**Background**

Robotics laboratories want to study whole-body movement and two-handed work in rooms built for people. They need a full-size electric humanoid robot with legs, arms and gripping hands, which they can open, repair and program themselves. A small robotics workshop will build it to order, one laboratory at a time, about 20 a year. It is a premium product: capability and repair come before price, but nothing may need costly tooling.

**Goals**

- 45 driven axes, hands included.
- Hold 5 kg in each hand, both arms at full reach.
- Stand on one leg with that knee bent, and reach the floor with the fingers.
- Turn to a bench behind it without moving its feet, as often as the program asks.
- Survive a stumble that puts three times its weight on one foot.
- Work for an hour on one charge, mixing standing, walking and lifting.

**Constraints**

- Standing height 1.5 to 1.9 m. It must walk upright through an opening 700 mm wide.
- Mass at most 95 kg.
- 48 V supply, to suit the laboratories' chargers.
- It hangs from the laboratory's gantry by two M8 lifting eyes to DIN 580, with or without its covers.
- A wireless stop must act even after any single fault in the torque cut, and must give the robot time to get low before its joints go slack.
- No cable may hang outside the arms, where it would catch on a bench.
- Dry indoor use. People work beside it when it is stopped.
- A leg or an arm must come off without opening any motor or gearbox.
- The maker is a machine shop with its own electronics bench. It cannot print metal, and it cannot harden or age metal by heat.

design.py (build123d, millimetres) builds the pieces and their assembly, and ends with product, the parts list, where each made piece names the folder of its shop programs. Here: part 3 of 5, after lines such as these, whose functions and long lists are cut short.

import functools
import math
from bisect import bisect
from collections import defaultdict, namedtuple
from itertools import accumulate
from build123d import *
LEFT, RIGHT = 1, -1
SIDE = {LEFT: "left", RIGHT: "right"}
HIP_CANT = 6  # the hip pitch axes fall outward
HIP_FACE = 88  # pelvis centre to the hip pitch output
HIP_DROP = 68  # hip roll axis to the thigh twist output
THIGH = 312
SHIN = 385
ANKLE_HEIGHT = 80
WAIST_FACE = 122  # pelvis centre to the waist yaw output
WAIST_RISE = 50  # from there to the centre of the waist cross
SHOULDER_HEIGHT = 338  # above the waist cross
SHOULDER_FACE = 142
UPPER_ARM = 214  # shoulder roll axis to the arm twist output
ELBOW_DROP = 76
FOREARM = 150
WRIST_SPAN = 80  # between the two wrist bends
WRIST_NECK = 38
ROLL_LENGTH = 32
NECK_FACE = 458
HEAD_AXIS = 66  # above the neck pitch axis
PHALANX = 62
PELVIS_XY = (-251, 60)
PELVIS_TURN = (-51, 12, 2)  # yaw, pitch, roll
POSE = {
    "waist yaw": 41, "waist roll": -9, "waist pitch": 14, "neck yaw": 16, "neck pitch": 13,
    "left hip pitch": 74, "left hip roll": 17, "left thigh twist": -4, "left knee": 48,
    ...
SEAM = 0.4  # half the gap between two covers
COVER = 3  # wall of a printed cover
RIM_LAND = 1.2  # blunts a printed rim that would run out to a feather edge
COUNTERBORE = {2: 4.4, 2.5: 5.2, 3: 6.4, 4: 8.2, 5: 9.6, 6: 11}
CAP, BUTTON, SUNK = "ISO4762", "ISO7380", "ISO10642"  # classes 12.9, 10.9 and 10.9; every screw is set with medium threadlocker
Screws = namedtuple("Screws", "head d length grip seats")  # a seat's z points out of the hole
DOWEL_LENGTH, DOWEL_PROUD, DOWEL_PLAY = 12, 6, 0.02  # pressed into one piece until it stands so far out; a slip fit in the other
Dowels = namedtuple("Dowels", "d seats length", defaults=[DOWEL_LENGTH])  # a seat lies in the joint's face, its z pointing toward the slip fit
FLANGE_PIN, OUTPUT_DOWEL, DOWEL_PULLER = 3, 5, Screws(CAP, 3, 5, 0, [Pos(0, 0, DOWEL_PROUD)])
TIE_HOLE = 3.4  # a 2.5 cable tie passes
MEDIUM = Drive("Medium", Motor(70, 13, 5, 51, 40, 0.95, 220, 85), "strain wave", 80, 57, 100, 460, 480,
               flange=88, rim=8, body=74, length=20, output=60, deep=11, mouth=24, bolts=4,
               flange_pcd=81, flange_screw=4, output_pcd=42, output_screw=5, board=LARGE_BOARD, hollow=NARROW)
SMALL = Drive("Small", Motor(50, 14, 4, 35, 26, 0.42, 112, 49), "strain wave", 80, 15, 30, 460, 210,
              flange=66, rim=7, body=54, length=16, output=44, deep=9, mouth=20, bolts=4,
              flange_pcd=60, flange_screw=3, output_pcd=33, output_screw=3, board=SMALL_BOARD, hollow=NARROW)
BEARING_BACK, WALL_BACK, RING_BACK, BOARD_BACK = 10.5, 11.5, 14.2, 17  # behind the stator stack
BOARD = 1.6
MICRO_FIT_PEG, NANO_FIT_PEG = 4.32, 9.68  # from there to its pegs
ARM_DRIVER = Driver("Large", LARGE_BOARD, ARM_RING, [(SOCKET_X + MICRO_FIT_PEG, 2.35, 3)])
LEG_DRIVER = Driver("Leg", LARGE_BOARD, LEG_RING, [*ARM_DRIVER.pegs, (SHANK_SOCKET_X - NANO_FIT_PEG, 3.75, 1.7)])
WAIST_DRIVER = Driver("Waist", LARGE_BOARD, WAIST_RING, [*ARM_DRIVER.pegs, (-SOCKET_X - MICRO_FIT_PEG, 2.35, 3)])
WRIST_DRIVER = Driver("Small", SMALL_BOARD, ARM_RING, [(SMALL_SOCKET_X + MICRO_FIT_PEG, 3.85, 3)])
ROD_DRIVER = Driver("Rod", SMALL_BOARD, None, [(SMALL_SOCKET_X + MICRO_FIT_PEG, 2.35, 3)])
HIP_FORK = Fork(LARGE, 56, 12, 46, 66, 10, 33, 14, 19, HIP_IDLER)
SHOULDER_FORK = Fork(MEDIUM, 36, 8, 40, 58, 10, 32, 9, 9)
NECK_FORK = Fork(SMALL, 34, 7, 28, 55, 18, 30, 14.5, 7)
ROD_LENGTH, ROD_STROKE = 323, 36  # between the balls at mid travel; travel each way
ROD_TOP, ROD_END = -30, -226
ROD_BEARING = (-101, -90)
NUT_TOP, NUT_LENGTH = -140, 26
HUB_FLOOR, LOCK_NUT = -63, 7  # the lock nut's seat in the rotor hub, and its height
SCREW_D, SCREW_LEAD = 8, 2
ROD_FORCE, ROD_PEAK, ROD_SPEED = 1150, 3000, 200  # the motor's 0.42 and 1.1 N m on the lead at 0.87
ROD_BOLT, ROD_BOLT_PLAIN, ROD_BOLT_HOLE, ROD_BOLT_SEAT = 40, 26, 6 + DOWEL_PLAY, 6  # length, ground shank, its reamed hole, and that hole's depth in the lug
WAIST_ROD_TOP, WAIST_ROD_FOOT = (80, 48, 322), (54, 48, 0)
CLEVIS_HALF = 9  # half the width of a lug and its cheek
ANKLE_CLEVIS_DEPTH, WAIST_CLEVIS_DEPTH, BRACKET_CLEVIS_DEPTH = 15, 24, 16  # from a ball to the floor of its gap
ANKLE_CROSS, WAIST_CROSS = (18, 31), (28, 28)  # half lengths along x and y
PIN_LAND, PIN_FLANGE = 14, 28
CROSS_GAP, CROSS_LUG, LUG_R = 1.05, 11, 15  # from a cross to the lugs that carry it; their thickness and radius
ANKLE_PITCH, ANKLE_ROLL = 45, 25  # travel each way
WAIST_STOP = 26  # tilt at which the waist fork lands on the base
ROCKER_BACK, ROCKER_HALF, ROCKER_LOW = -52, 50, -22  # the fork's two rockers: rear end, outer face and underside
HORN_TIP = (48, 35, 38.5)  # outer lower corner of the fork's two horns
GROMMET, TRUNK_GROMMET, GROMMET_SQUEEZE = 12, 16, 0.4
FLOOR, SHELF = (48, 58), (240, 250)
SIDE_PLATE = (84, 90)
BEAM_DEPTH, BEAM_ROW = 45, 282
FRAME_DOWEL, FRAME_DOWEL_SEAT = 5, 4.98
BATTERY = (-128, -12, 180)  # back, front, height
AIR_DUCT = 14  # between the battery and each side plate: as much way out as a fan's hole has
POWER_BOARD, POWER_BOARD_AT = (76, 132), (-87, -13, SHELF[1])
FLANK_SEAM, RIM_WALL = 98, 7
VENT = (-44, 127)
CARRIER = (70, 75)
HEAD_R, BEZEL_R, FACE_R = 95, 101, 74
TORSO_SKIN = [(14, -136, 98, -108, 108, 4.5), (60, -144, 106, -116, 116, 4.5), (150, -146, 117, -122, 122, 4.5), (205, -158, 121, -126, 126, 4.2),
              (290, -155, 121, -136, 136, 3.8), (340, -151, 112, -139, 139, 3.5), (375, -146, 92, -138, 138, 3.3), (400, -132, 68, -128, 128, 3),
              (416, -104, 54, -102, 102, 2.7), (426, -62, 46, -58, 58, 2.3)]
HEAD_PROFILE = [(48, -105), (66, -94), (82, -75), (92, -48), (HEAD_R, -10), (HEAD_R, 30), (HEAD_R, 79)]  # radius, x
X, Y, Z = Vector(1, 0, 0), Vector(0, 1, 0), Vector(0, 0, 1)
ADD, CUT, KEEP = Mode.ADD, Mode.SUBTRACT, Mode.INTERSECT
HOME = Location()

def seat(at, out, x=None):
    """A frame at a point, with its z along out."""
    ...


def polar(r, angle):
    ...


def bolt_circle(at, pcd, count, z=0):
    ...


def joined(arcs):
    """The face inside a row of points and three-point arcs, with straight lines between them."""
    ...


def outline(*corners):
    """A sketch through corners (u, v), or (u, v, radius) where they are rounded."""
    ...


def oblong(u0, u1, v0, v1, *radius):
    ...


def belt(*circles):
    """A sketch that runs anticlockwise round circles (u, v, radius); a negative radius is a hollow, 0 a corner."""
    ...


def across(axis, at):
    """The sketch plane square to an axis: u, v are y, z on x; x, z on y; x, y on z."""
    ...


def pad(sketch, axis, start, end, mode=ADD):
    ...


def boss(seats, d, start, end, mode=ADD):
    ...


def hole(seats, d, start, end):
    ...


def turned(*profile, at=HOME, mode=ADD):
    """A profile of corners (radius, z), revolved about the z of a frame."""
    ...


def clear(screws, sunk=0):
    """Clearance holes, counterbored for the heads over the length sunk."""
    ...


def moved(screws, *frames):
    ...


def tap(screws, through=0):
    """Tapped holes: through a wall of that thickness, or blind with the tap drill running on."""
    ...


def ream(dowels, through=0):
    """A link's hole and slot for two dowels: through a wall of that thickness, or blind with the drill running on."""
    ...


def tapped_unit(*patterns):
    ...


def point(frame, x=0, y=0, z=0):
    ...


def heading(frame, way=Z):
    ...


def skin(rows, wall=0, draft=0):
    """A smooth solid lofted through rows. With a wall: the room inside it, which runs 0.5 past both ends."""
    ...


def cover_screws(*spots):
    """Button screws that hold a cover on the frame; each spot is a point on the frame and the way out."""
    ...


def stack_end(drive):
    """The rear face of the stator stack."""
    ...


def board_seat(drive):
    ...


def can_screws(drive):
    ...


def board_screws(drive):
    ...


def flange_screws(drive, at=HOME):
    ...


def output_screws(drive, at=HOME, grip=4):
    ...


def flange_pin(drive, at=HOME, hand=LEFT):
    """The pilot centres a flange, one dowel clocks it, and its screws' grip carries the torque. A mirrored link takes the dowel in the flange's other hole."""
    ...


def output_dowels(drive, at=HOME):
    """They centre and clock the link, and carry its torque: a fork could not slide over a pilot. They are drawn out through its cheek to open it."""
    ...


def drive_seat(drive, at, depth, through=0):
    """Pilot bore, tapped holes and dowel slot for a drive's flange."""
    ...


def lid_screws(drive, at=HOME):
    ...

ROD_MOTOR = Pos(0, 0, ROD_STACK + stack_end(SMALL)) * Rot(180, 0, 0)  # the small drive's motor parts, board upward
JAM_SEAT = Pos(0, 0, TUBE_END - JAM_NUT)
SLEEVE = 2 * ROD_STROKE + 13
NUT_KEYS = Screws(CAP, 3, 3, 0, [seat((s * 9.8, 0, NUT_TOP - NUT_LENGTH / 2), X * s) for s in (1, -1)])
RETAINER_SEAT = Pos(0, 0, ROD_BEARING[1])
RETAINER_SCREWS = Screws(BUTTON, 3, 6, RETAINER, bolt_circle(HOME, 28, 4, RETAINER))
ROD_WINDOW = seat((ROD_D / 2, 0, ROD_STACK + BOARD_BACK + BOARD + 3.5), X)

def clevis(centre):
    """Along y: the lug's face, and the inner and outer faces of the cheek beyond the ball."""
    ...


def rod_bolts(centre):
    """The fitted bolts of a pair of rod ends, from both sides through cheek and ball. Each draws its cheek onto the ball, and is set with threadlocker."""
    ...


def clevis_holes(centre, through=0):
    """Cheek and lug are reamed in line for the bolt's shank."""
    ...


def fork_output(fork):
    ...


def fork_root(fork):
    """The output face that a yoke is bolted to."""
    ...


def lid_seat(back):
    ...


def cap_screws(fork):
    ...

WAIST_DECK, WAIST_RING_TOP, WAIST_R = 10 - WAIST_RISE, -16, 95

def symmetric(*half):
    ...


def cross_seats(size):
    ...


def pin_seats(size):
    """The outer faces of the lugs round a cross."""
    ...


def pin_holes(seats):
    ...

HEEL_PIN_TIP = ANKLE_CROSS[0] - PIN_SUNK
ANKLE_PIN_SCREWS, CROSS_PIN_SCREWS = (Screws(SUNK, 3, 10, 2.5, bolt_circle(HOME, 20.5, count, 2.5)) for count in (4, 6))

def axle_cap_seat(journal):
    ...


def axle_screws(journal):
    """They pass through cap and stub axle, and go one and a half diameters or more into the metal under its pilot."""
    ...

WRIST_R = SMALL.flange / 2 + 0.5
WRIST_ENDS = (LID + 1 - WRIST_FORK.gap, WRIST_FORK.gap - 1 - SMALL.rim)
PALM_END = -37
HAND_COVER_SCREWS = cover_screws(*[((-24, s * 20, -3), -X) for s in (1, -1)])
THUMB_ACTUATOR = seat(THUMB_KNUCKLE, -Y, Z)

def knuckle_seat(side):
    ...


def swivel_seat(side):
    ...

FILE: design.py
def make_hand_cover():
    with BuildPart() as cover:
        pad(outline((-27, -34, 8), (-5, -34), (-5, -31.4), (-24, -31.4, 5), (-24, 31.4, 5), (-5, 31.4), (-5, 34), (-27, 34, 8)), "z", -0.1, PALM_END + 0.5)
        for z in (-14, -21, -28):
            pad(oblong(-24, 24, z - 1, z + 1), "x", -26.2, -28, CUT)
        clear(HAND_COVER_SCREWS)
    return cover.part


def make_palm_camera():
    with BuildPart() as camera:
        pad(oblong(-5, 5, -5, 5, 1), "z", 0, 16)
        boss(HOME, 7, 16, 21)
    return camera.part


# ================================================================ torso: the origin is the centre of the waist cross
def shoulder_mount(side):
    return seat((0, side * SHOULDER_FACE, SHOULDER_HEIGHT), Y * side, -X)


def side_screws(d, length, *spots):
    """Screws through both side plates."""
    return Screws(CAP, d, length, SIDE_PLATE[1] - SIDE_PLATE[0], [seat((x, s * SIDE_PLATE[1], z), Y * s) for s in (1, -1) for x, z in spots])


def side_dowels(z, *xs):
    """Pull dowels through the left side plate."""
    return Dowels(FRAME_DOWEL, [seat((x, SIDE_PLATE[0], z), Y, X) for x in xs])


def side_dowel_seats(dowels):
    pressed, seats = dowels.length - DOWEL_PROUD, [at for s in SIDE for at in handed(s, dowels).seats]
    hole(seats, FRAME_DOWEL_SEAT, 0, -pressed)
    hole(seats, dowels.d - 0.3, 0, -pressed - 1.5)


NECK_HOLE = SMALL.flange + 4
NECK_MOUNT = Pos(0, 0, NECK_FACE) * Rot(0, 0, 180)
FORK_SCREWS = Screws(CAP, 6, 12, 3.5, [Pos(x, s * 35, FLOOR[0] + 3.5) for x in (14, -14) for s in (1, -1)])
FLOOR_SCREWS = side_screws(5, 16, *[(x, sum(FLOOR) / 2) for x in (-100, -40, 18)])
SHELF_SCREWS = side_screws(4, 12, *[(x, SHELF[0] + 4) for x in (-108, -26)])
BEAM_SCREWS = side_screws(5, 16, *[(x, BEAM_ROW) for x in (-32, 0, 32)])
FLOOR_DOWELS, BEAM_DOWELS = side_dowels(sum(FLOOR) / 2, 6, -88), side_dowels(BEAM_ROW, 40, -40)  # they square the frame and carry the waist's torques across its joints
TRAY = (6, 14)
TRAY_SCREWS = side_screws(4, 12, *[(sum(TRAY) / 2, z) for z in (112, 198)])
BATTERY_SCREWS = Screws(CAP, 5, 16, FLOOR[1] - FLOOR[0], [seat((-108, s * 45, FLOOR[0]), -Z) for s in (1, -1)])
SHELF_BACK, SHELF_DECK = -126, SHELF[1] - 2.5
LOOM_TIE = (-22, -56, SHELF_DECK + 4)
LUG_SCREWS = Screws(CAP, 4, 12, 4, [seat((SHELF_BACK - 4, s * 26, SHELF[0] + 4), -X) for s in (1, -1)])
RESISTOR_SEAT = seat((11, SIDE_PLATE[1], 155), Y, X)  # outside the battery's bay, in the left fan's intake
RESISTOR_SCREWS = Screws(CAP, 3, 8, 2.5, [Pos(s * 10.7, -s * 19.85, 2.5) for s in (1, -1)])
TOP_SEAM = -10  # between chest cover and back cover
HOIST_BOSS = 20
HOIST_EYES = Screws(CAP, 8, 13, 0, [Pos(TOP_SEAM, s * 67, TORSO_SKIN[-1][0] + 0.5) for s in (1, -1)])  # seats for DIN 580 M8 eye bolts, just proud of the covers
COMPUTER_SCREWS = Screws(CAP, 3, 8, 3, [seat((TRAY[1] + 3, y, z), X) for y in (60, -60) for z in (115, 195)])
ROD_BRACKET_SCREWS = Screws(CAP, 5, 16, 8, [seat((BEAM_DEPTH + 8, y, z), X) for y in (9, -9) for z in (282, 297)])
ROD_BRIDGE = 12  # depth of the rod bracket's bridge
POWER_HOLES = [(x * (POWER_BOARD[0] / 2 - 5), y * (POWER_BOARD[1] / 2 - 5)) for x in (1, -1) for y in (1, 0, -1)]
POWER_SOCKETS = {"J1": (0, 57), "J2": (27, 31), "J3": (-14, 3), "J4": (-14, -28), "J5": (-14, -13), "J6": (20, -15), "J7": (20, -30),
                 "J8": (18, -43), "J9": (20, 0), "J10": (0, -59), "J11": (-29, 13), "J12": (27, 13), "J13": (31, 52.5)}
POWER_SCREWS = Screws(CAP, 3, 8, BOARD, [Pos(POWER_BOARD_AT) * Pos(x, y, BOARD) for x, y in POWER_HOLES])
BATTERY_SOCKET = (-87, 62, FLOOR[1] + BATTERY[2])
XT90_PINS = (-5.5, 5.5)
FAN, FAN_DEPTH, FAN_PITCH = 60, 15, 50
FAN_SCREWS = Screws(CAP, 4, 20, FAN_DEPTH, [Pos(s * FAN_PITCH / 2, s * FAN_PITCH / 2, FAN_DEPTH) for s in (1, -1)])
PLATE_BACK, PLATE_FRONT = -118, 78
FLANK_SPOTS, RIM_SPOTS = [(-104, 175), (30, 95), (-70, 232), (24, 250)], [(-88, 38), (-18, 35)]
BACK_SCREWS = cover_screws(*[((PLATE_BACK, s * sum(SIDE_PLATE) / 2, z), -X) for s in (1, -1) for z in (110, 270)])
PANEL_SCREWS = cover_screws(*[((PLATE_FRONT, s * sum(SIDE_PLATE) / 2, z), X) for s in (1, -1) for z in (125, 262)])
CHEST_SCREWS = cover_screws(*[((BEAM_DEPTH, s * 62, 392), X) for s in (1, -1)])
FLANK_EDGE = [(20, 46), (66, 85), (66, 140), (46, 190), (62, 262), (76, 330), (40, 440)]
RIM_EDGE = [(-170, 60), *FLANK_EDGE[:2], (140, 100)]
UNDER_TORSO = outline((-170, 36), (-66, 18, 60), (26, 20, 20), (67, 64, 20), (140, 82), (140, 0), (-170, 0))
SHOULDER_SLOT = joined([[Vector(*polar(r, a)) for a in angles] for r, angles in ((62, (32, 58, 84)), (58, (84, 58, 32)))])
PLINTH_FACE = -174
RADIO_SCREWS = Screws(CAP, 4, 35, 27, [seat((PLINTH_FACE + 27, s * 20, z), X) for s in (1, -1) for z in (326, 366)])
MAST_SCREWS = Screws(CAP, 4, 12, 6, [seat((-200, s * 24, 306), -Z) for s in (1, -1)])
AERIAL_SEAT = Pos(-272, 0, 134) * Rot(0, -98, 0)


def fan_seat(side):
    return seat((VENT[0], side * SIDE_PLATE[1], VENT[1]), Y * side, X)


def plate_screws(spots, *sides):
    return cover_screws(*[((x, s * SIDE_PLATE[1], z), Y * s) for s in sides for x, z in spots])


def rocker_height(r):
    """The cone under the fork's rockers, which lies along the waist's deck at full tilt."""
    return WAIST_DECK / math.cos(math.radians(WAIST_STOP)) + r * math.tan(math.radians(WAIST_STOP))


def make_waist_fork():
    """It stops the waist before a rod end binds or a rod runs out: sideways and back its rockers land on the deck, forward its horns on the rods' lugs."""
    gap, top, pins, (front, narrow, under) = WAIST_CROSS[1] + CROSS_GAP, FLOOR[0], pin_seats(WAIST_CROSS)[2:], HORN_TIP
    side = outline((ROCKER_BACK, ROCKER_LOW), (22, ROCKER_LOW), (22, 29, 12), (front, under), (front, top), (-22, top), (-22, 14, 12), (ROCKER_BACK, -4))
    half = [(front, narrow), (12, ROCKER_HALF), (-16, ROCKER_HALF), (ROCKER_BACK, narrow)]
    with BuildPart() as fork:
        pad(side, "y", -ROCKER_HALF, ROCKER_HALF)
        pad(outline(*half, *[(x, -y) for x, y in reversed(half)]), "z", ROCKER_LOW, top, KEEP)
        turned((0, rocker_height(0)), (WAIST_R, rocker_height(WAIST_R)), (WAIST_R, top), (0, top), mode=KEEP)
        pad(oblong(-gap, gap, ROCKER_LOW, top - 8), "x", ROCKER_BACK, front, CUT)
        hole(pins, PIN_FLANGE + 2, 0, ROCKER_HALF)
        pin_holes(pins)
        hole(HOME, 28, 30, top)
        tap(FORK_SCREWS)
    return fork.part


def make_torso_floor():
    with BuildPart() as floor:
        pad(oblong(-116, 28, -SIDE_PLATE[0], SIDE_PLATE[0], 4), "z", *FLOOR)
        for s in (1, -1):
            pad(oblong(-100, -36, s * 10, s * 64, 12), "z", *FLOOR, CUT)
        hole(HOME, TRUNK_GROMMET, *FLOOR)
        clear(BATTERY_SCREWS)
        clear(FORK_SCREWS, 8)
        tap(FLOOR_SCREWS)
        side_dowel_seats(FLOOR_DOWELS)
    return floor.part


def make_side_plate():
    """The same plate serves both sides."""
    inner, outer = SIDE_PLATE
    with BuildPart() as plate:
        pad(outline((PLATE_BACK, 44, 6), (-92, 31, 6), (26, 29, 10), (PLATE_FRONT, 105, 10), (PLATE_FRONT, 290, 10), (PLATE_BACK, 290, 10)), "y", inner, outer)
        hole(fan_seat(LEFT), FAN - 4, 0, inner - outer)
        for window in ((-88, -4, 170, 220), (26, 64, 112, 232), (-104, -46, 258, 278), (-84, 4, 68, 90)):
            pad(oblong(*window, 9), "y", inner, outer, CUT)
        for screws in (FLOOR_SCREWS, SHELF_SCREWS, BEAM_SCREWS, TRAY_SCREWS):
            clear(screws)
        for dowels in (FLOOR_DOWELS, BEAM_DOWELS):
            ream(dowels, outer - inner)
        tap(moved(FAN_SCREWS, fan_seat(LEFT), fan_seat(LEFT) * Rot(0, 0, 90)), outer - inner)
        tap(plate_screws(FLANK_SPOTS + RIM_SPOTS, LEFT), outer - inner)
        tap(moved(RESISTOR_SCREWS, RESISTOR_SEAT), outer - inner)
        tap(BACK_SCREWS)
        tap(PANEL_SCREWS)
    return plate.part


def make_shelf():
    low, high = SHELF
    with BuildPart() as shelf:
        pad(oblong(SHELF_BACK, -16, -SIDE_PLATE[0], SIDE_PLATE[0], 4), "z", low, SHELF_DECK)
        boss(POWER_SCREWS.seats, 7, -BOARD, -BOARD - 3)
        pad(oblong(-110, -64, -70, 78, 9), "z", low, high, CUT)
        hole([Pos(LOOM_TIE[0], LOOM_TIE[1] + 6 * s) for s in (1, -1)], TIE_HOLE, low, high)
        tap(POWER_SCREWS, high - low)
        tap(SHELF_SCREWS)
        tap(LUG_SCREWS)
    return shelf.part


def make_computer_tray():
    with BuildPart() as tray:
        pad(oblong(-SIDE_PLATE[0], SIDE_PLATE[0], 104, 206, 2), "x", *TRAY)
        pad(oblong(-50, 50, 120, 190, 12), "x", *TRAY, CUT)
        tap(COMPUTER_SCREWS, TRAY[1] - TRAY[0])
        tap(TRAY_SCREWS)
    return tray.part


def make_shoulder_beam():
    """Seats for both shoulder drives and the neck drive, round a window for the trunks."""
    end, top = SHOULDER_FACE - 1 - MEDIUM.rim, NECK_FACE - 1 - SMALL.rim
    low, high = SHOULDER_HEIGHT - BEAM_DEPTH, SHOULDER_HEIGHT + BEAM_DEPTH
    half = [(SIDE_PLATE[0], 274), (SIDE_PLATE[0], low - 1), (100, low - 1), (100, high + 1), (81, 400)]
    with BuildPart() as beam:
        pad(outline(*half, *[(-y, z) for y, z in reversed(half)]), "x", -BEAM_DEPTH, BEAM_DEPTH)
        boss(seat((0, 0, SHOULDER_HEIGHT), Y), 2 * BEAM_DEPTH - 1, -end, end)
        boss(HOME, SMALL.flange + 2, 400, top)
        boss(HOIST_EYES.seats, HOIST_BOSS, 0, -30)
        pad(oblong(-82, 82, 305, 384, 14), "x", -50, 50, CUT)
        for s in SIDE:
            drive_seat(MEDIUM, shoulder_mount(s), 64)
        drive_seat(SMALL, NECK_MOUNT, top - 384)
        for screws in (BEAM_SCREWS, ROD_BRACKET_SCREWS, CHEST_SCREWS, HOIST_EYES):
            tap(screws)
        side_dowel_seats(BEAM_DOWELS)
    return beam.part


def rod_grommet(side):
    return seat((WAIST_ROD_TOP[0] + CLEVIS_HALF, side * 9, WAIST_ROD_TOP[2] - 2), X)


def make_rod_bracket():
    """A bridge over both rod ends carries their outer cheeks"""
    (x, _, z), (half, inner, outer) = WAIST_ROD_TOP, clevis(WAIST_ROD_TOP)
    back, front, floor = x - CLEVIS_HALF, x + CLEVIS_HALF, z + BRACKET_CLEVIS_DEPTH
    with BuildPart() as bracket:
        pad(outline((-17, 275), (17, 275), (17, z - 9, 7), (half, z - 9), (half, z + 9), (-half, z + 9), (-half, z - 9), (-17, z - 9, 7)), "x", BEAM_DEPTH, front)
        pad(symmetric((outer, z - CLEVIS_HALF), (outer, floor + ROD_BRIDGE, ROD_BRIDGE)), "x", back, front)
        for s in SIDE:
            pad(oblong(s * half, s * inner, z - 3 * CLEVIS_HALF, floor, 6.5), "x", back, front, CUT)
        clear(ROD_BRACKET_SCREWS, 40)
        hole([rod_grommet(s) for s in SIDE], GROMMET, 0, -50)
        clevis_holes(WAIST_ROD_TOP)
    return bracket.part


def make_battery():
    """It slides out backward once the back cover is off and its lead is pulled from the XT90 socket sunk in its top.

    Main switch and charge socket are sunk into its handle block
    """
    (back, front, high), half = BATTERY, SIDE_PLATE[0] - AIR_DUCT
    switch, inlet = (seat((-174, y, 108), -X, Z) for y in (22, -26))
    with BuildPart() as pack:
        pad(oblong(back, front, -half, half, 10), "z", FLOOR[1], FLOOR[1] + high)
        pad(outline((back, 68), (back, 148), (-150, 146), (-186, 132, 3), (-184, 76, 3), (-150, 68)), "y", -52, 52)  # handle block
        pad(belt((-168, 62, 9), (-168, 84, 7)), "y", -52, 52, CUT)
        pad(oblong(-34, 34, 226, SHELF[1], 3), "x", SHELF_BACK, SHELF_BACK - LUG_SCREWS.grip)
        hole(switch, 34, 0, 14)
        boss(switch, 26, 0, 3)
        extrude(switch * oblong(-13, 13, -3, 3, 2), 10)
        hole(inlet, 24, 0, 14)
        turned((6, 0), (8, 0), (8, 8), (6, 8), at=inlet)
        extrude(Pos(BATTERY_SOCKET) * (oblong(-10.7, 10.7, -5.2, 5.2) - oblong(-9.5, 9.5, -4, 4, 2)), 10, dir=-Z, mode=CUT)
        hole([Pos(BATTERY_SOCKET) * Pos(x, 0) for x in XT90_PINS], 4.5, 0, -10)
        tapped_unit(BATTERY_SCREWS)
        clear(LUG_SCREWS)
    return pack.part


def make_brake_resistor():
    with BuildPart() as resistor:
        pad(oblong(-14.5, 14.5, -25, 25, 1), "z", 0, RESISTOR_SCREWS.grip)
        pad(outline((-7.5, 0), (7.5, 0), (7.5, 16, 4), (-7.5, 16, 4)), "y", -25, 25)
        clear(RESISTOR_SCREWS)
    return resistor.part


def make_control_computer():
    with BuildPart() as computer:
        pad(oblong(-65, 65, 110, 200, 4), "x", TRAY[1], TRAY[1] + 3)
        pad(oblong(-54, 54, 110, 200, 4), "x", TRAY[1], TRAY[1] + 26)
        with Locations(*[(TRAY[1] + 26, 0, z) for z in range(119, 195, 8)]):
            Box(16, 110, 4, mode=CUT)
        clear(COMPUTER_SCREWS)
    return computer.part


def make_power_board():
    with BuildPart() as board:
        pad(oblong(-POWER_BOARD[0] / 2, POWER_BOARD[0] / 2, -POWER_BOARD[1] / 2, POWER_BOARD[1] / 2), "z", 0, BOARD)
        hole([Pos(*p) for p in POWER_HOLES], 3.2, 0, BOARD)
        hole([Pos(*POWER_SOCKETS[ref]) * Pos(1.5 + MICRO_FIT_PEG, y) for ref in ("J2", "J12") for y in (2.35, -2.35)], 3, 0, BOARD)  # pegs of the legs' sockets
        hole([Pos(*POWER_SOCKETS["J1"]) * Pos(x, 0) for x in XT90_PINS], 5.8, 0, BOARD)
    return board.part


def make_fan():
    with BuildPart() as fan:
        pad(oblong(-FAN / 2, FAN / 2, -FAN / 2, FAN / 2, 4), "z", 0, FAN_DEPTH)
        Hole(FAN / 2 - 1.5)
        boss(HOME, 25, 0, FAN_DEPTH - 1)
        with Locations((0, 0, 1)), PolarLocations(20, 4, 45):
            Box(20, 3, 2)
        with Locations((0, 0, 8.5)), PolarLocations(19, 7):
            Box(16, 12, 1, rotation=(40, 0, 0))
        with GridLocations(FAN_PITCH, FAN_PITCH, 2, 2):
            Hole(2.25)
    return fan.part


@functools.cache
def torso_shell():
    """The whole torso skin, from which its covers are cut."""
    screws = [plate_screws(FLANK_SPOTS, LEFT), BACK_SCREWS, PANEL_SCREWS, CHEST_SCREWS]
    grip = lambda g: outline((-112 - g, 250 - g, 8 + g), (-56 + g, 246 - g, 8 + g), (-56 + g, 358 + g, 8 + g), (-102 - g, 356 + g, 8 + g))
    with BuildPart() as room:
        add(skin(TORSO_SKIN, COVER))
        hole(HOME, 300, TORSO_SKIN[-1][0] - COVER, NECK_FACE)
        pad(grip(COVER), "y", 105, 150, CUT)
        for s in screws:
            hole(s.seats, COUNTERBORE[s.d] + 4, -s.grip, 70)
    with BuildPart() as cover:
        add(skin(TORSO_SKIN))
        add(room.part, mode=CUT)
        hole(HOME, NECK_HOLE, 410, NECK_FACE)
        pad(grip(0), "y", 105 + COVER, 150, CUT)  # hand hold behind the shoulder
        for s in screws:
            clear(s, 70)
        pad(UNDER_TORSO, "y", -150, 150, CUT)
    return cover.part


def flank_outline(grow):
    return outline((-170, RIM_EDGE[0][1] - grow), *[(x + grow, z - grow * (z < 100), 18) for x, z in FLANK_EDGE[:-1]], FLANK_EDGE[-1], (-170, 440))


def rim_outline(grow):
    return outline(*[(x, z + grow) for x, z in RIM_EDGE], (140, 0), (-170, 0))


@functools.cache
def make_flank_cover():
    with BuildPart() as frame:  # stands proud round the vent on the shoulder
        pad(oblong(-57, -12, 101, 123, 3), "z", 390, 430)
        add(Pos(0, 0, 2) * skin(TORSO_SKIN), mode=KEEP)
        add(Pos(0, 0, -1) * skin(TORSO_SKIN), mode=CUT)
    with BuildPart() as cover:
        pad(flank_outline(-SEAM), "y", FLANK_SEAM + SEAM, 160)
        boss(plate_screws(FLANK_SPOTS, LEFT).seats, 14, -COVER - 1, 10)
        add(torso_shell(), mode=KEEP)
        hole(shoulder_mount(LEFT), 2 * BEAM_DEPTH + 3, -50, 10)
        with Locations(*[(VENT[0], 125, VENT[1] + 4.5 * k) for k in range(-6, 7)]):
            Box(58, 30, 2, mode=CUT)
        pad(belt((-90, 126, 2), (-90, 133, 2)), "y", 110, 130, CUT)
        pad(outline((-108, 254, 3), (-86, 253, 3), (-88, 312, 3), (-103, 312, 3)), "y", 100, 112, CUT)
        add(frame.part)
        with Locations(*[(x, 112, 410) for x in range(-52, -14, 5)]):
            Box(2, 16, 40, mode=CUT)
        with Locations(*[(x, FLANK_SEAM, 410) for x in (-100, -85, -70)]):
            Box(11, 8, 50, mode=CUT)  # slots along the seam
        extrude(across("y", 104) * Pos(0, SHOULDER_HEIGHT) * SHOULDER_SLOT, 50, dir=Y, mode=CUT)
    return cover.part


@functools.cache
def make_torso_rim():
    """Thicker than the covers, as its ends stand free and take knocks."""
    with BuildPart() as rim:
        add(skin(TORSO_SKIN))
        add(skin(TORSO_SKIN, RIM_WALL), mode=CUT)
        for x, z in RIM_SPOTS:
            pad(oblong(x - 14, x + 14, z - 11, z + 30, 4), "y", 97, 105)
        screws = plate_screws(RIM_SPOTS, LEFT)
        boss(screws.seats, 14, -COVER, 6)
        clear(screws, 30)
        pad(UNDER_TORSO, "y", -150, 150, CUT)
        pad(rim_outline(-SEAM), "y", SEAM, 160, KEEP)
        for x, z in RIM_SPOTS:
            pad(oblong(x - 11, x + 11, z - 8, z + 30, 4), "y", 102, 160, CUT)
    return rim.part


@functools.cache
def torso_middle():
    with BuildPart() as middle:
        add(torso_shell())
        for s in SIDE:
            pad(flank_outline(SEAM), "y", s * (FLANK_SEAM - SEAM), s * 160, CUT)
        pad(oblong(-112, 40, 60, 300), "y", SIDE_PLATE[1] - 1, FLANK_SEAM, CUT)
        pad(rim_outline(2 * SEAM), "y", -160, 160, CUT)
    return middle.part


def chest_line(grow):
    return outline((-160, 338 + grow), (-70, 318 + grow, 40), (0, 296 + grow, 120), (70, 318 + grow, 40), (160, 338 + grow), (160, 0), (-160, 0))


def make_chest_panel():
    with BuildPart() as shield:  # its middle stands proud between creases
        pad(outline((-70, 102), (70, 102), (80, 272, 6), (0, 254, 120), (-80, 272, 6)), "x", 60, 140)
        add(Pos(1.5, 0, 0) * skin(TORSO_SKIN), mode=KEEP)
        add(Pos(-1, 0, 0) * skin(TORSO_SKIN), mode=CUT)
        clear(PANEL_SCREWS, 70)
    with BuildPart() as panel:
        add(torso_middle())
        pad(chest_line(-SEAM), "x", 30, 140, KEEP)
        add(shield.part)
        for s in SIDE:  # an air slot along each flank's edge
            pad(outline((42, 186), (52, 186, 2), (70, 262, 8), (72, 282, 2), (58, 282)), "y", s * 112, s * 150, CUT)
    return panel.part


def make_chest_cover():
    with BuildPart() as cover:
        add(torso_middle())
        pad(oblong(-160, 160, 200, 440), "x", TOP_SEAM + SEAM, 140, KEEP)
        pad(chest_line(SEAM), "x", -20, 140, CUT)
        pad(oblong(-20, 0, -NECK_HOLE / 2, NECK_HOLE / 2), "z", 410, NECK_FACE, CUT)
        hole(HOIST_EYES.seats, HOIST_BOSS + 1.5, -20, 5)
    return cover.part


def make_back_cover():
    with BuildPart() as cover:
        add(torso_middle())
        pad(oblong(-160, 160, 0, 440), "x", -180, TOP_SEAM - SEAM, KEEP)
        hole(HOIST_EYES.seats, HOIST_BOSS + 1.5, -20, 5)
        loft([across("x", PLINTH_FACE + 27) * oblong(-58, 58, 274, 394, 10), across("x", PLINTH_FACE) * oblong(-52, 52, 280, 392, 8)])
        pad(oblong(-50, 50, 368, 393, 6), "x", PLINTH_FACE + 27, -136)
        pad(oblong(-54, 54, 40, 150, 3), "x", -170, -120, CUT)
        hole(seat((PLINTH_FACE, 0, 346), X), 20, 0, 40)
        clear(RADIO_SCREWS, 12)
    return cover.part


def make_neck_collar():
    """Steep in front, where the chin comes down."""
    with BuildPart() as collar:
        for x, z, r in ((-8, 426.3, 54), (-8, 426.3 + RIM_LAND, 54), (-7.5, 432, 47), (-2, 446, 38.5), (0, 448, 35.5)):
            with BuildSketch(Plane((x, 0, z))):
                Circle(r)
        loft(ruled=True)
        hole(HOME, SMALL.flange + 2.1, 420, NECK_FACE)
    return collar.part


def make_stop_radio():
    with BuildPart() as radio:
        pad(oblong(PLINTH_FACE - 40, PLINTH_FACE, -32, 32, 5), "z", 312, 396)
        chamfer(radio.faces().sort_by(Axis.Z)[-1].edges(), 2)
        tapped_unit(RADIO_SCREWS, MAST_SCREWS)
    return radio.part


def make_aerial_mast():
    with BuildPart() as mast:
        pad(oblong(-222, -178, -30, 30, 5), "z", 306, 312)
        pad(outline((-206, 308), (-222, 308), (-236, 282, 6), (-236, 196, 6), (-226, 178), (-206, 184, 4)), "y", -15, 15)
        pad(outline((-180, 308), (-208, 308), (-208, 236), (-196, 232), (-192, 186, 3), (-162, 192, 3), (-162, 262, 6), (-180, 274)), "y", -11, 11)
        pad(belt((-218, 182, 9), (-268, 135, 8), (-240, 142, 14)), "y", -10, 10)
        boss([seat((-214, 0, 284), Y), seat((-222, 0, 190), Y)], 20, -18, 18)
        for window in (((-222, 168), (-241, 153), (-231, 148)), ((-246, 151), (-256, 136), (-238, 137)), ((-188, 226), (-185, 196), (-168, 200), (-168, 230))):
            pad(outline(*[(*c, 1.5) for c in window]), "y", -20, 20, CUT)
        with Locations(*[(-236, 0, z) for z in range(212, 262, 7)]):
            Box(6, 32, 3, mode=CUT)
        pad(oblong(-180, -165, 160, 194, 3), "y", -8, 8)
        boss(AERIAL_SEAT, 17, -8, 6)
        hole(AERIAL_SEAT, 8.1, -4, 8)
        clear(MAST_SCREWS)
    return mast.part


def make_aerial():
    with BuildPart() as aerial:
        turned((0, -3), (4, -3), (4, 6), (8, 6), (8, 20), (7, 22), (7, 80, 3), (0, 80))
    return aerial.part


# ================================================================ head: the origin is on the neck pitch axis
HEAD_MOUNT = seat((0, NECK_FORK.gap, 0), Y, Z)
HEAD_LID = seat((0, 1 - NECK_FORK.gap, 0), -Y, Z)
FACE = seat((0, 0, HEAD_AXIS), X, Y)  # z runs along the head's axis
HEAD_DECK, HEAD_TAIL, WINDOW = 80, -62, (100, 103)
CARRIER_SCREWS = Screws(SUNK, 4, 12, CARRIER[1] - CARRIER[0], [FACE * Pos(y, z, CARRIER[1]) for y in (18, -18) for z in (20, -20)])
BEZEL_SCREWS = Screws(CAP, 3, 10, CARRIER[1] - CARRIER[0], bolt_circle(FACE * Rot(180, 0, 0), 166, 4, -CARRIER[0]))
CAMERA_SCREWS = Screws(CAP, 3, 10, CARRIER[1] - CARRIER[0], [FACE * Pos(s * 42, 0, CARRIER[0]) * Rot(180, 0, 0) for s in (1, -1)])
HEAD_COMPUTER_SCREWS = Screws(CAP, 3, 8, 3, [Pos(x, y, HEAD_DECK + 3) for x in (-50, 40) for y in (18, -12)])
SHELL_SCREWS = cover_screws(*[((HEAD_TAIL, s * 16, HEAD_AXIS - 3), -X) for s in (1, -1)])
MIDDLE_LENS = 16
LIGHT_BOARD, LIGHT_PCD = (108, 150), 118
LIGHT_SEAT = FACE * Pos(0, 0, CARRIER[1] + 2)
LIGHT_SCREWS = Screws(CAP, 2.5, 6, BOARD, bolt_circle(LIGHT_SEAT, LIGHT_PCD, 4, BOARD))
SIDE_RECESS, SIDE_VENT, VENT_RINGS = 78, -14, (6, 12, 18, 24)
HEAD_FAN = Pos(-5, 0, HEAD_DECK + 36)


def make_head_frame():
    with BuildPart() as frame:
        pad(belt((0, 0, WRIST_R), (46, 26, -12), (CARRIER[0], 40, 0), (CARRIER[0], 92, 0), (58, 92, 0), (51, HEAD_DECK + 7, -7), (HEAD_TAIL, HEAD_DECK, 0), (HEAD_TAIL, 54, 0), (-42, 40, -14)), "y", *WRIST_ENDS)
        drive_seat(SMALL, HEAD_MOUNT, WRIST_ENDS[1] - WRIST_ENDS[0])
        pad(oblong(-20, 20, 40, 72, 9), "y", *WRIST_ENDS, CUT)
        pad(oblong(-6, 6, 20, 50), "y", WRIST_ENDS[0], -16, CUT)
        for screws in (lid_screws(SMALL, HEAD_LID), CARRIER_SCREWS, HEAD_COMPUTER_SCREWS, SHELL_SCREWS):
            tap(screws)
    return frame.part


def make_camera_carrier():
    with BuildPart() as carrier:
        boss(FACE, 178, *CARRIER)
        pad(oblong(60, 80, -82, 82), "z", -40, 170, KEEP)
        boss(LIGHT_SCREWS.seats, 6.5, -BOARD, -BOARD - 2)
        hole([FACE * Pos(0, s * 40) for s in (1, -1)], 24, *CARRIER)
        for screws in (CARRIER_SCREWS, BEZEL_SCREWS, CAMERA_SCREWS):
            clear(screws)
        tap(LIGHT_SCREWS, 7)
    return carrier.part


def make_bezel():
    """Drawn along z, the head's axis."""
    with BuildPart() as bezel:
        turned((78, CARRIER[1]), (HEAD_R - COVER - 0.5, CARRIER[1]), (HEAD_R - COVER - 0.5, 79.5), (BEZEL_R - 3, 79.5), (BEZEL_R, 83), (BEZEL_R, 98, 8), (BEZEL_R - 12, 108, 8),
               (FACE_R + 4, 108), (FACE_R, WINDOW[1] + 1), (FACE_R, WINDOW[1]), (78, WINDOW[1]))
        tap(moved(BEZEL_SCREWS, FACE.inverse()))
    return bezel.part


def make_light_ring():
    with BuildPart() as ring:
        turned((75.5, CARRIER[1]), (77.8, CARRIER[1]), (77.8, WINDOW[1]), (64.1, WINDOW[1]), (64.1, WINDOW[0]), (61, WINDOW[0]), (61, WINDOW[0] - 2), (75.5, WINDOW[0] - 2))
    return ring.part


def make_face_window():
    with BuildPart() as window:
        boss(HOME, 128, 0, WINDOW[1] - WINDOW[0])
        Hole(MIDDLE_LENS / 2 + 0.3)
    return window.part


def make_light_board():
    with BuildPart() as board:
        boss(HOME, LIGHT_BOARD[1], 0, BOARD)
        Hole(LIGHT_BOARD[0] / 2)
        hole(bolt_circle(HOME, LIGHT_PCD, 4), 2.7, 0, BOARD)
    return board.part


def make_stereo_camera():
    with BuildPart() as camera:
        pad(oblong(-49, 49, HEAD_AXIS - 15, HEAD_AXIS + 15, 10), "x", CARRIER[1], 94)
        boss([FACE * Pos(s * 32, 0) for s in (1, -1)], 20, 94, WINDOW[0] - 1)
        boss(FACE, MIDDLE_LENS, 94, WINDOW[1] - 1)
        tapped_unit(CAMERA_SCREWS)
    return camera.part


def make_head_computer():
    with BuildPart() as computer:
        pad(oblong(-55, 45, -40, 40, 4), "z", HEAD_DECK, HEAD_DECK + 3)
        pad(oblong(-45, 35, -40, 40, 4), "z", HEAD_DECK, HEAD_DECK + 36)
        with Locations(*[(-5, y, HEAD_DECK + 36) for y in range(-32, 33, 8)]):
            Box(82, 4, 24, mode=CUT)
        boss(moved(FAN_SCREWS, HEAD_FAN).seats, 9, -FAN_DEPTH, -FAN_DEPTH - 12)
        tapped_unit(moved(FAN_SCREWS, HEAD_FAN))
        clear(HEAD_COMPUTER_SCREWS)
    return computer.part


def head_form(inset):
    """The head's outer body, less a wall."""
    profile = [Vector(r - inset, 0, x + inset * (r < 90)) for r, x in HEAD_PROFILE]
    first, last = profile[0], profile[-1]
    ends = [last, Vector(0, 0, last.Z), Vector(0, 0, first.Z), first]
    wire = Wire([Edge.make_spline(profile), *[Edge.make_line(a, b) for a, b in zip(ends, ends[1:])]])
    return FACE * Rot(0, 0, -90) * Solid.revolve(Face(wire), 360, Axis.Z)


def arch(r, back, front=80):
    """The round-ended outline of a head panel."""
    return belt((back + r, 0, r), (front, -r, 0), (front, r, 0))


def side_recess(side, grow, floor):
    return Solid.make_loft([(across("y", side * y) * (Pos(0, HEAD_AXIS) * arch(r + grow, -8 - r - grow, front + grow))).outer_wire() for y, r, front in ((floor, 47, 62), (100, 62, 74))], True)

def make_head_shell():
    with BuildPart() as room:
        add(head_form(COVER))
        for s in SIDE:
            add(side_recess(s, COVER, SIDE_RECESS - COVER), mode=CUT)
        hole(SHELL_SCREWS.seats, 10.4, -COVER, 60)
    with BuildPart() as head:
        add(head_form(0))
        add(room.part, mode=CUT)
        for s in SIDE:
            add(side_recess(s, 0, SIDE_RECESS), mode=CUT)
        pad(oblong(-72, 120, -50, 50, 24), "z", -60, 20, CUT)  # the neck swings in here, and the air comes in
        hole(seat((SIDE_VENT, 0, HEAD_AXIS), Y), 2 * VENT_RINGS[-1] + 6, -HEAD_R, HEAD_R)
        hole([seat((-61, s * 62, 4), (-1, s * 2, -2)) for s in SIDE], 3.5, -6, 4)
        clear(SHELL_SCREWS, 60)
    return head.part


def make_side_panel():
    with BuildPart() as panel:
        pad(arch(46, -54, 61), "z", 0, 5)
        chamfer(panel.faces().sort_by(Axis.Z)[-1].edges(), 3)
        hole([at for r in VENT_RINGS for at in bolt_circle(Pos(SIDE_VENT, 0), 2 * r, r)], 2.2, 0, 5)  # the head's air leaves here
    return panel.part


def make_crown_panel():
    with BuildPart() as panel:
        add(head_form(-2.5))
        add(head_form(-0.15), mode=CUT)
        pad(arch(42, -74, 76), "z", HEAD_AXIS + 40, HEAD_AXIS + 110, KEEP)
    return panel.part


def make_rear_panel():
    with BuildPart() as panel:
        turned((0, 0), (47, 0), (45, 2.5), (0, 2.5))
    return panel.part


# ================================================================ axes
Hinge = namedtuple("Hinge", "on moves offset axis limits")  # limits count from upright; None turns without end
AXES = {
    "waist yaw": Hinge("pelvis", "waist", Pos(0, 0, WAIST_FACE + WAIST_RISE), Z, None),
    "waist roll": Hinge("waist", "waist cross", HOME, X, (-25, 25)),
    "waist pitch": Hinge("waist cross", "torso", HOME, Y, (-25, 25)),  # each alone; together the controller keeps them within a cone of 25
    "neck yaw": Hinge("torso", "neck", Pos(0, 0, NECK_FACE + NECK_FORK.high), Z, None),
    "neck pitch": Hinge("neck", "head", HOME, Y, (-40, 40)),
}
DIGITS = ("first finger", "second finger", "thumb")


def handed(side, item):
    """A frame, or a pattern of screws or dowels, of the left side, on either side."""
    if isinstance(item, (Screws, Dowels)):
        return item._replace(seats=[handed(side, s) for s in item.seats])
    plane = Plane(item)
    return seat(*[(v.X, side * v.Y, v.Z) for v in (plane.origin, plane.z_dir, plane.x_dir)])


def limb_axes(s):
    axes = {
        "hip pitch": Hinge("pelvis", "hip yoke", Rot(-s * HIP_CANT, 0, 0) * Pos(0, s * HIP_FACE, 0), -Y, None),
        "hip roll": Hinge("hip yoke", "hip link", Pos(0, s * HIP_FORK.high, 0) * Rot(s * HIP_CANT, 0, 0), X * s, (-10, 110)),
        "thigh twist": Hinge("hip link", "thigh", Pos(0, 0, -HIP_DROP), Z * s, None),
        "knee": Hinge("thigh", "shin", Pos(0, 0, -THIGH), Y, (0, 140)),
        "ankle pitch": Hinge("shin", "ankle cross", Pos(0, 0, -SHIN), Y, (-ANKLE_PITCH, ANKLE_PITCH)),
        "ankle roll": Hinge("ankle cross", "foot", HOME, X, (-ANKLE_ROLL, ANKLE_ROLL)),
        "shoulder pitch": Hinge("torso", "shoulder yoke", Pos(0, s * SHOULDER_FACE, SHOULDER_HEIGHT), -Y, None),
        "shoulder roll": Hinge("shoulder yoke", "upper arm", Pos(0, s * SHOULDER_FORK.high, 0), X * s, (0, 180)),
        "arm twist": Hinge("upper arm", "elbow link", Pos(0, 0, -UPPER_ARM), Z, None),
        "elbow": Hinge("elbow link", "forearm", Pos(0, 0, -ELBOW_DROP), Y, (-100, 100)),
        "wrist pitch": Hinge("forearm", "wrist cross", Pos(0, 0, -FOREARM), X, (-90, 90)),
        "wrist yaw": Hinge("wrist cross", "wrist drum", Pos(0, 0, -WRIST_SPAN), Y, (-90, 90)),
        "wrist roll": Hinge("wrist drum", "palm", Pos(0, 0, -WRIST_NECK - ROLL_LENGTH), Z, None),
        "thumb swivel": Hinge("palm", "thumb link", swivel_seat(s), Y, (-5, 90)),
    }
    for digit, on, at in zip(DIGITS, ("palm", "palm", "thumb link"), (knuckle_seat(s), knuckle_seat(-s), handed(s, THUMB_ACTUATOR))):
        axes[f"{digit} knuckle"] = Hinge(on, f"{digit} phalanx", at, -Y, (-90, 90))
        axes[f"{digit} tip"] = Hinge(f"{digit} phalanx", f"{digit} end", Pos(0, 0, -PHALANX), -Y, (-90, 90))
    named = lambda body: body if body in ("pelvis", "torso") else f"{SIDE[s]} {body}"
    return {named(name): h._replace(on=named(h.on), moves=named(h.moves)) for name, h in axes.items()}


AXES |= limb_axes(LEFT) | limb_axes(RIGHT)


def posed(angles, height):
    yaw, pitch, roll = PELVIS_TURN
    frames = {"pelvis": Pos(*PELVIS_XY, height) * Rot(0, 0, yaw) * Rot(0, pitch, 0) * Rot(roll, 0, 0)}
    for name, h in AXES.items():
        frames[h.moves] = frames[h.on] * h.offset * Rot(*(h.axis * angles.get(name, 0)))
    return frames


def standing():
    angles = dict(POSE)
    height = ANKLE_HEIGHT - posed(angles, 0)["left foot"].position.Z
    _, ahead, up = (heading(thigh := posed(angles, height)["right shin"], way)[2] for way in (Y, X, Z))
    drop = thigh.position.Z - ANKLE_HEIGHT
    angles["right knee"] = math.degrees(math.atan2(ahead, up) + math.acos(drop / SHIN / math.hypot(ahead, up)))
    for side in SIDE.values():
        ahead, aside, up = (heading(posed(angles, height)[f"{side} shin"], way)[2] for way in (X, Y, Z))
        angles[f"{side} ankle pitch"], angles[f"{side} ankle roll"] = math.degrees(math.atan2(ahead, up)), -math.degrees(math.asin(aside))
    return angles, posed(angles, height)


ANGLE, FRAME = standing()

# ================================================================ placing: copies, bodies, joins and the order of assembly
PLACES, BODIES = defaultdict(list), defaultdict(list, pelvis=[])
ORDER, JOINS, LOOPS, COUPLES, STOPS, DRIVES, TOOLS = [], [], [], [], [], [], []
JOINTS = [{"name": name, "type": "hinge", "on": h.on, "moves": h.moves, "at": point(FRAME[h.moves]), "axis": heading(FRAME[h.moves], h.axis),
           **({"range": [round(end - ANGLE[name], 2) for end in h.limits]} if h.limits else {})} for name, h in AXES.items()]
PARTS = defaultdict(dict)  # for each axis or link, the copies that its harnesses end on


def place(piece, body, at=HOME):
    PLACES[piece].append(FRAME[body] * at)
    BODIES[body].append(copy := f"{piece}-{len(PLACES[piece])}")
    return copy


def frame_of(copy):
    piece, number = copy.rsplit("-", 1)
    return PLACES[piece][int(number) - 1]


def put(steps, piece, body, at=HOME, way=Z, travel=40, **joins):
    """One copy goes in, from a way in its own frame; press=, glue= or solder= name what it is joined to."""
    copy = place(piece, body, at)
    bring(steps, [copy], frame_of(copy), way, travel)
    JOINS.extend([copy, other, how] for how, other in joins.items())
    return copy


def bring(steps, copies, frame, way=Z, travel=40):
    first = not any("put" in step for step in steps)
    steps.append({"put": copies} if first else {"put": copies, "from": heading(frame, way), "travel": travel})


def group(steps, name):
    steps.append({"group": name, "steps": (inner := [])})
    return inner


def screw_name(screws):
    return f"{ {CAP: 'Cap', BUTTON: 'Button', SUNK: 'Countersunk'}[screws.head]} screw M{screws.d}x{screws.length}"


def screw_in(steps, screws, body, at=HOME):
    """Screws that point the same way go in at one step."""
    by_way = defaultdict(list)
    for s in screws.seats:
        by_way[tuple(round(v, 2) + 0 for v in heading(s))].append(place(screw_name(screws), body, at * s))
    for copies in by_way.values():
        bring(steps, copies, frame_of(copies[0]), Z, screws.length + 15)
    return copies[-1]


def relative(body, other, at=HOME):
    """A frame on the other body, as this body sees it."""
    return FRAME[body].inverse() * FRAME[other] * at


def fit_bearing(steps, size, outer_body, inner_body, at, housing, way=Z):
    outer = place(f"Bearing {size} outer ring", outer_body, at)
    inner = place(f"Bearing {size} inner ring", inner_body, relative(inner_body, outer_body, at))
    bring(steps, [outer, inner], frame_of(outer), way, 70)
    JOINS.append([outer, housing, "press"])
    return inner


def free_hinge(name, on, moves, frame, **more):
    FRAME[moves] = frame
    JOINTS.append({"name": name, "type": "hinge", "on": on, "moves": moves, "at": point(frame), "axis": heading(frame), **more})
    return moves


def dowel_in(steps, dowels, body, at, holder):
    pins = [place(f"Dowel {dowels.d}x{dowels.length}", body, at * s) for s in dowels.seats]
    bring(steps, pins, frame_of(pins[0]), Z, 25)
    JOINS.extend([pin, holder, "press"] for pin in pins)


def fit_driver(steps, axis, drive, driver, body, at):
    """The driver board, soldered to the stator's pins."""
    PARTS[axis]["board"] = put(steps, f"{driver.name} driver board", body, at * board_seat(drive), solder=PARTS[axis]["stator"])
    screw_in(steps, board_screws(drive), body, at)


def fit_drive(steps, axis, drive, body, at, output_at, forked=False, wired=True, hand=LEFT):
    """Builds a rotary cartridge and bolts it into the link that houses it. A forked output gets its dowels later, and only a wired one has a slip ring."""
    hinge, size, parts = AXES[axis], drive.name, PARTS[axis]
    driver = WAIST_DRIVER if axis == "waist yaw" else {MEDIUM: ARM_DRIVER, SMALL: WRIST_DRIVER}.get(drive, LEG_DRIVER)
    other = hinge.on if body == hinge.moves else hinge.moves
    rotor = free_hinge(f"{axis} motor", body, f"{axis} rotor", FRAME[body] * at)
    unit, back = group(steps, f"{axis} drive"), stack_end(drive)
    gear = [place(f"{size} reducer case", body, at), place(f"{size} reducer output", other, output_at)]
    bring(unit, gear, HOME)
    tube = put(unit, f"{size} centre tube", other, output_at, -Z, press=gear[1])
    motor = group(unit, f"{axis} can")
    can = put(motor, f"{size} motor can", body, at)
    race = fit_bearing(motor, drive.hollow.bearing, body, rotor, at * Pos(0, 0, back - BEARING_BACK), can)
    parts["stator"] = put(motor, f"{size} motor stator", body, at, Z, 70, glue=can)
    spindle = group(motor, f"{axis} spindle")  # the reducer's input is pressed on at the bench, so that no press force passes its gears and bearings
    hub = put(spindle, f"{size} reducer input", rotor)
    shaft = put(spindle, f"{size} rotor shaft", rotor, HOME, -Z, 80, press=hub)
    magnets = put(spindle, f"{size} motor rotor", rotor, HOME, -Z, 70, glue=shaft)
    bring(motor, [f"@{axis} spindle"], frame_of(can), Z, 70)
    JOINS.append([race, shaft, "press"])
    bring(unit, [f"@{axis} can"], frame_of(can), -Z, 70)
    screw_in(unit, can_screws(drive), body, at)
    put(unit, f"{drive.hollow.name}rotor encoder ring".capitalize(), rotor, Pos(0, 0, back - RING_BACK), -Z, glue=shaft)
    put(unit, f"{drive.hollow.name}output encoder ring".capitalize(), other, output_at * Pos(0, 0, back - RING_BACK), -Z, glue=tube)
    parts["output"], parts["ring"] = gear[1], driver.ring
    if wired:
        brushes, parts["slip ring"] = place(f"{driver.ring.name} brushes", body, at * board_seat(drive)), place(f"{driver.ring.name} rotor", other, output_at * board_seat(drive))
        bring(unit, [brushes, parts["slip ring"]], frame_of(brushes), Z, driver.ring.length + 13)
    fit_driver(unit, axis, drive, driver, body, at)
    if wired:
        JOINS.extend([[parts["slip ring"], tube, "press"], [brushes, parts["board"], "solder"]])
    dowel_in(unit, Dowels(FLANGE_PIN, [flange_pin(drive, hand=hand)]), body, at, gear[0])
    if not forked:
        dowel_in(unit, output_dowels(drive), other, output_at, gear[1])
    bring(steps, [f"@{axis} drive"], frame_of(can), Z, 95)
    parts["fitted"] = screw_in(steps, flange_screws(drive), body, at)
    sense = round(Vector(heading(frame_of(can))).dot(Vector(heading(FRAME[hinge.moves], hinge.axis)))) * (1 if other == hinge.moves else -1)
    COUPLES.append({"follows": f"{axis} motor", "drive": axis, "ratio": -sense * drive.ratio, "between": [hub, gear[1]], "unit": True})
    DRIVES.append({"joint": axis.removesuffix(" crank"), "by": [parts["stator"], magnets], "rated": drive.rated, "peak": drive.peak, "speed": drive.speed})


def build_push_rod(steps, name, upper, top, lower, foot):
    """A roller screw actuator between a ball on each of two links.

    Its whole stroke is 36 turns. The sensor on its driver is absolute over 46, and follows them without power, so the rod is never homed.
    """
    a, b = Vector(point(FRAME[upper], *top)), Vector(point(FRAME[lower], *foot))
    along, extension = (a - b).normalized(), (a - b).length - ROD_LENGTH
    barrel, ram, parts = f"{name} barrel", f"{name} ram", PARTS[name]
    FRAME[barrel] = seat(a, along, Vector(heading(FRAME[upper], Y)).cross(along))
    FRAME[ram] = FRAME[barrel] * Pos(0, 0, -extension)
    JOINTS.append({"name": f"{name} ball", "type": "ball", "on": upper, "moves": barrel, "at": list(a), "axis": list(along),
                   "range": [-3, 3]})  # what the linkage uses of the rod end's tilt
    JOINTS.append({"name": name, "type": "slide", "on": barrel, "moves": ram, "at": point(FRAME[barrel], 0, 0, ROD_END), "axis": list(-along),
                   "range": [round(end - extension, 2) for end in (-ROD_STROKE, ROD_STROKE)]})
    LOOPS.append({"type": "ball", "between": [ram, lower], "at": list(b)})
    rotor, unit = free_hinge(f"{name} motor", barrel, f"{name} rotor", FRAME[barrel]), group(steps, name)
    tube = put(unit, "Push rod barrel", barrel)
    race = fit_bearing(unit, "3008", barrel, rotor, Pos(0, 0, ROD_BEARING[0]), tube)
    put(unit, "Bearing retainer", barrel, RETAINER_SEAT, travel=70)
    screw_in(unit, RETAINER_SCREWS, barrel, RETAINER_SEAT)
    screw, nut = place("Roller screw", rotor), place("Roller nut", ram)
    bring(unit, [screw, nut], FRAME[barrel], -Z, 180)
    key = screw_in(unit, NUT_KEYS, ram)
    STOPS.extend({"joint": name, "at": round(end - extension, 2), "between": [key, tube]} for end in (-ROD_STROKE, ROD_STROKE))
    COUPLES.append({"follows": f"{name} motor", "drive": name, "ratio": 360 / SCREW_LEAD, "between": [screw, nut], "unit": True})
    put(unit, "Push rod guide bush", barrel, Pos(0, 0, ROD_END), -Z, press=tube)
    put(unit, "Slot sleeve", barrel, Pos(0, 0, NUT_TOP - (NUT_LENGTH + SLEEVE) / 2), -Z, 130, glue=tube)
    put(unit, "Push tube", ram, HOME, -Z, 110)
    hub = put(unit, "Push rod rotor hub", rotor, ROD_MOTOR, -Z, 70)
    put(unit, "Lock nut M6", rotor, Pos(0, 0, HUB_FLOOR))
    parts["rotor"] = put(unit, "Small motor rotor", rotor, ROD_MOTOR, -Z, 70, glue=hub)
    parts["stator"] = put(unit, "Small motor stator", barrel, ROD_MOTOR, -Z, 70, glue=tube)
    end = group(unit, f"{name} shield")
    shield = put(end, "Push rod end shield", barrel, ROD_MOTOR)
    JOINS.append([fit_bearing(end, "6804", barrel, rotor, ROD_MOTOR * Pos(0, 0, stack_end(SMALL) - BEARING_BACK), shield), hub, "press"])
    bring(unit, [f"@{name} shield"], FRAME[barrel], Z, 50)
    JOINS.extend([[shield, tube, "glue"], [race, screw, "press"]])
    put(unit, "Rod encoder magnet", rotor, ROD_MOTOR * Pos(0, 0, stack_end(SMALL) - RING_BACK), -Z, glue=hub)
    fit_driver(unit, name, SMALL, ROD_DRIVER, barrel, ROD_MOTOR)
    parts["window"] = put(unit, "Rod grommet", barrel, ROD_WINDOW, press=tube)
    put(unit, "Push rod cap", barrel)
    bring(unit, [place("Rod end eye", barrel), place("Rod end ball", upper, seat(top, Y))], FRAME[barrel])
    joint = group(unit, f"{name} end")
    bring(joint, [place("Rod end eye", ram, Pos(0, 0, -ROD_LENGTH) * Rot(0, 180, 0)), place("Rod end ball", lower, seat(foot, Y))], HOME)
    put(joint, "Jam nut M6", ram, JAM_SEAT)
    bring(unit, [f"@{name} end"], FRAME[ram], -Z)
    return f"@{name}"


def bolt_rod_ends(steps, centre, body, at=HOME):
    return [put(steps, "Fitted bolt M6x40", body, at * s, travel=ROD_BOLT + 15) for s in rod_bolts(centre).seats][-1]


def rod_pair(joint, rods, foot):
    """Equal strokes of two push rods pitch a universal joint, and opposed strokes roll it.

    Both motors work each axis, but each axis is listed with one of them, and with the torque at mid travel
    """
    for axis, other, rod, lever in (("pitch", "roll", rods[0], abs(foot[0])), ("roll", "pitch", rods[1], foot[1])):
        DRIVES.append({"joint": f"{joint} {axis}", "with": f"{joint} {other}", "by": [PARTS[rod]["stator"], PARTS[rod]["rotor"]],
                       "rated": round(2 * ROD_FORCE * lever / 1000), "peak": round(2 * ROD_PEAK * lever / 1000), "speed": round(math.degrees(ROD_SPEED / lever))})


def fit_cross_pin(steps, body, at, travel=25):
    put(steps, "Cross pin", body, at, travel=travel)
    screw_in(steps, CROSS_PIN_SCREWS, body, at)


def fit_cross(steps, piece, body, size, lower):
    """A bushed cross, pinned along x between the lugs under it."""
    unit = group(steps, body)
    cross = put(unit, piece, body)
    for at in cross_seats(size):
        put(unit, "Cross bush", body, at, press=cross)
    bring(steps, [f"@{body}"], FRAME[lower])
    front, rear = pin_seats(size)[:2]
    fit_cross_pin(steps, lower, front)
    if size == ANKLE_CROSS:
        put(steps, "Heel pin", lower, seat((-HEEL_PIN_TIP, 0, 0), -X, Y))
    else:
        fit_cross_pin(steps, lower, rear)
    return cross


def cap_axle(steps, journal, body, at):
    put(steps, "Axle cap", body, at * axle_cap_seat(journal))
    screw_in(steps, axle_screws(journal), body, at)


def close_drum(steps, drive, body, at):
    lid = put(steps, f"{drive.name} drum lid", body, at)
    screw_in(steps, lid_screws(drive), body, at)
    return lid


def close_fork(steps, fork, body, at, yoke, drum_body, drum_at, cap):
    """With the drum between the cheeks: dowels, output screws, idler and both caps."""
    axis = next(name for name, hinge in AXES.items() if hinge.moves == drum_body)
    dowel_in(steps, output_dowels(fork.drive, fork_output(fork)), body, at, PARTS[axis]["output"])
    screw_in(steps, output_screws(fork.drive, fork_output(fork)), body, at)
    lid, bench = drum_at * lid_seat(fork.gap - 1), group(steps, f"{axis} idler")
    race = fit_bearing(bench, fork.idler.bearing, body, drum_body, at * seat((-fork.gap - 1.5, 0, 0), -X), yoke)
    idler = put(bench, fork.idler.name, drum_body, lid, press=race)
    bring(steps, [f"@{axis} idler"], frame_of(idler), Z, 70)
    screw_in(steps, Screws(SUNK, 5, 16, 10, [Pos(0, 0, 9)]), drum_body, lid)
    for turn in (HOME, Rot(0, 0, 180)):
        put(steps, cap, body, at * turn, X)
        screw_in(steps, cap_screws(fork), body, at * turn)


def fit_yoke(steps, piece, fork, body, at):
    yoke = put(steps, piece, body, at, -Z)
    screw_in(steps, output_screws(fork.drive, fork_root(fork)), body, at)
    return yoke


def yoke_seat(side, fork):
    return seat((0, side * fork.high, 0), -Y * side, X)
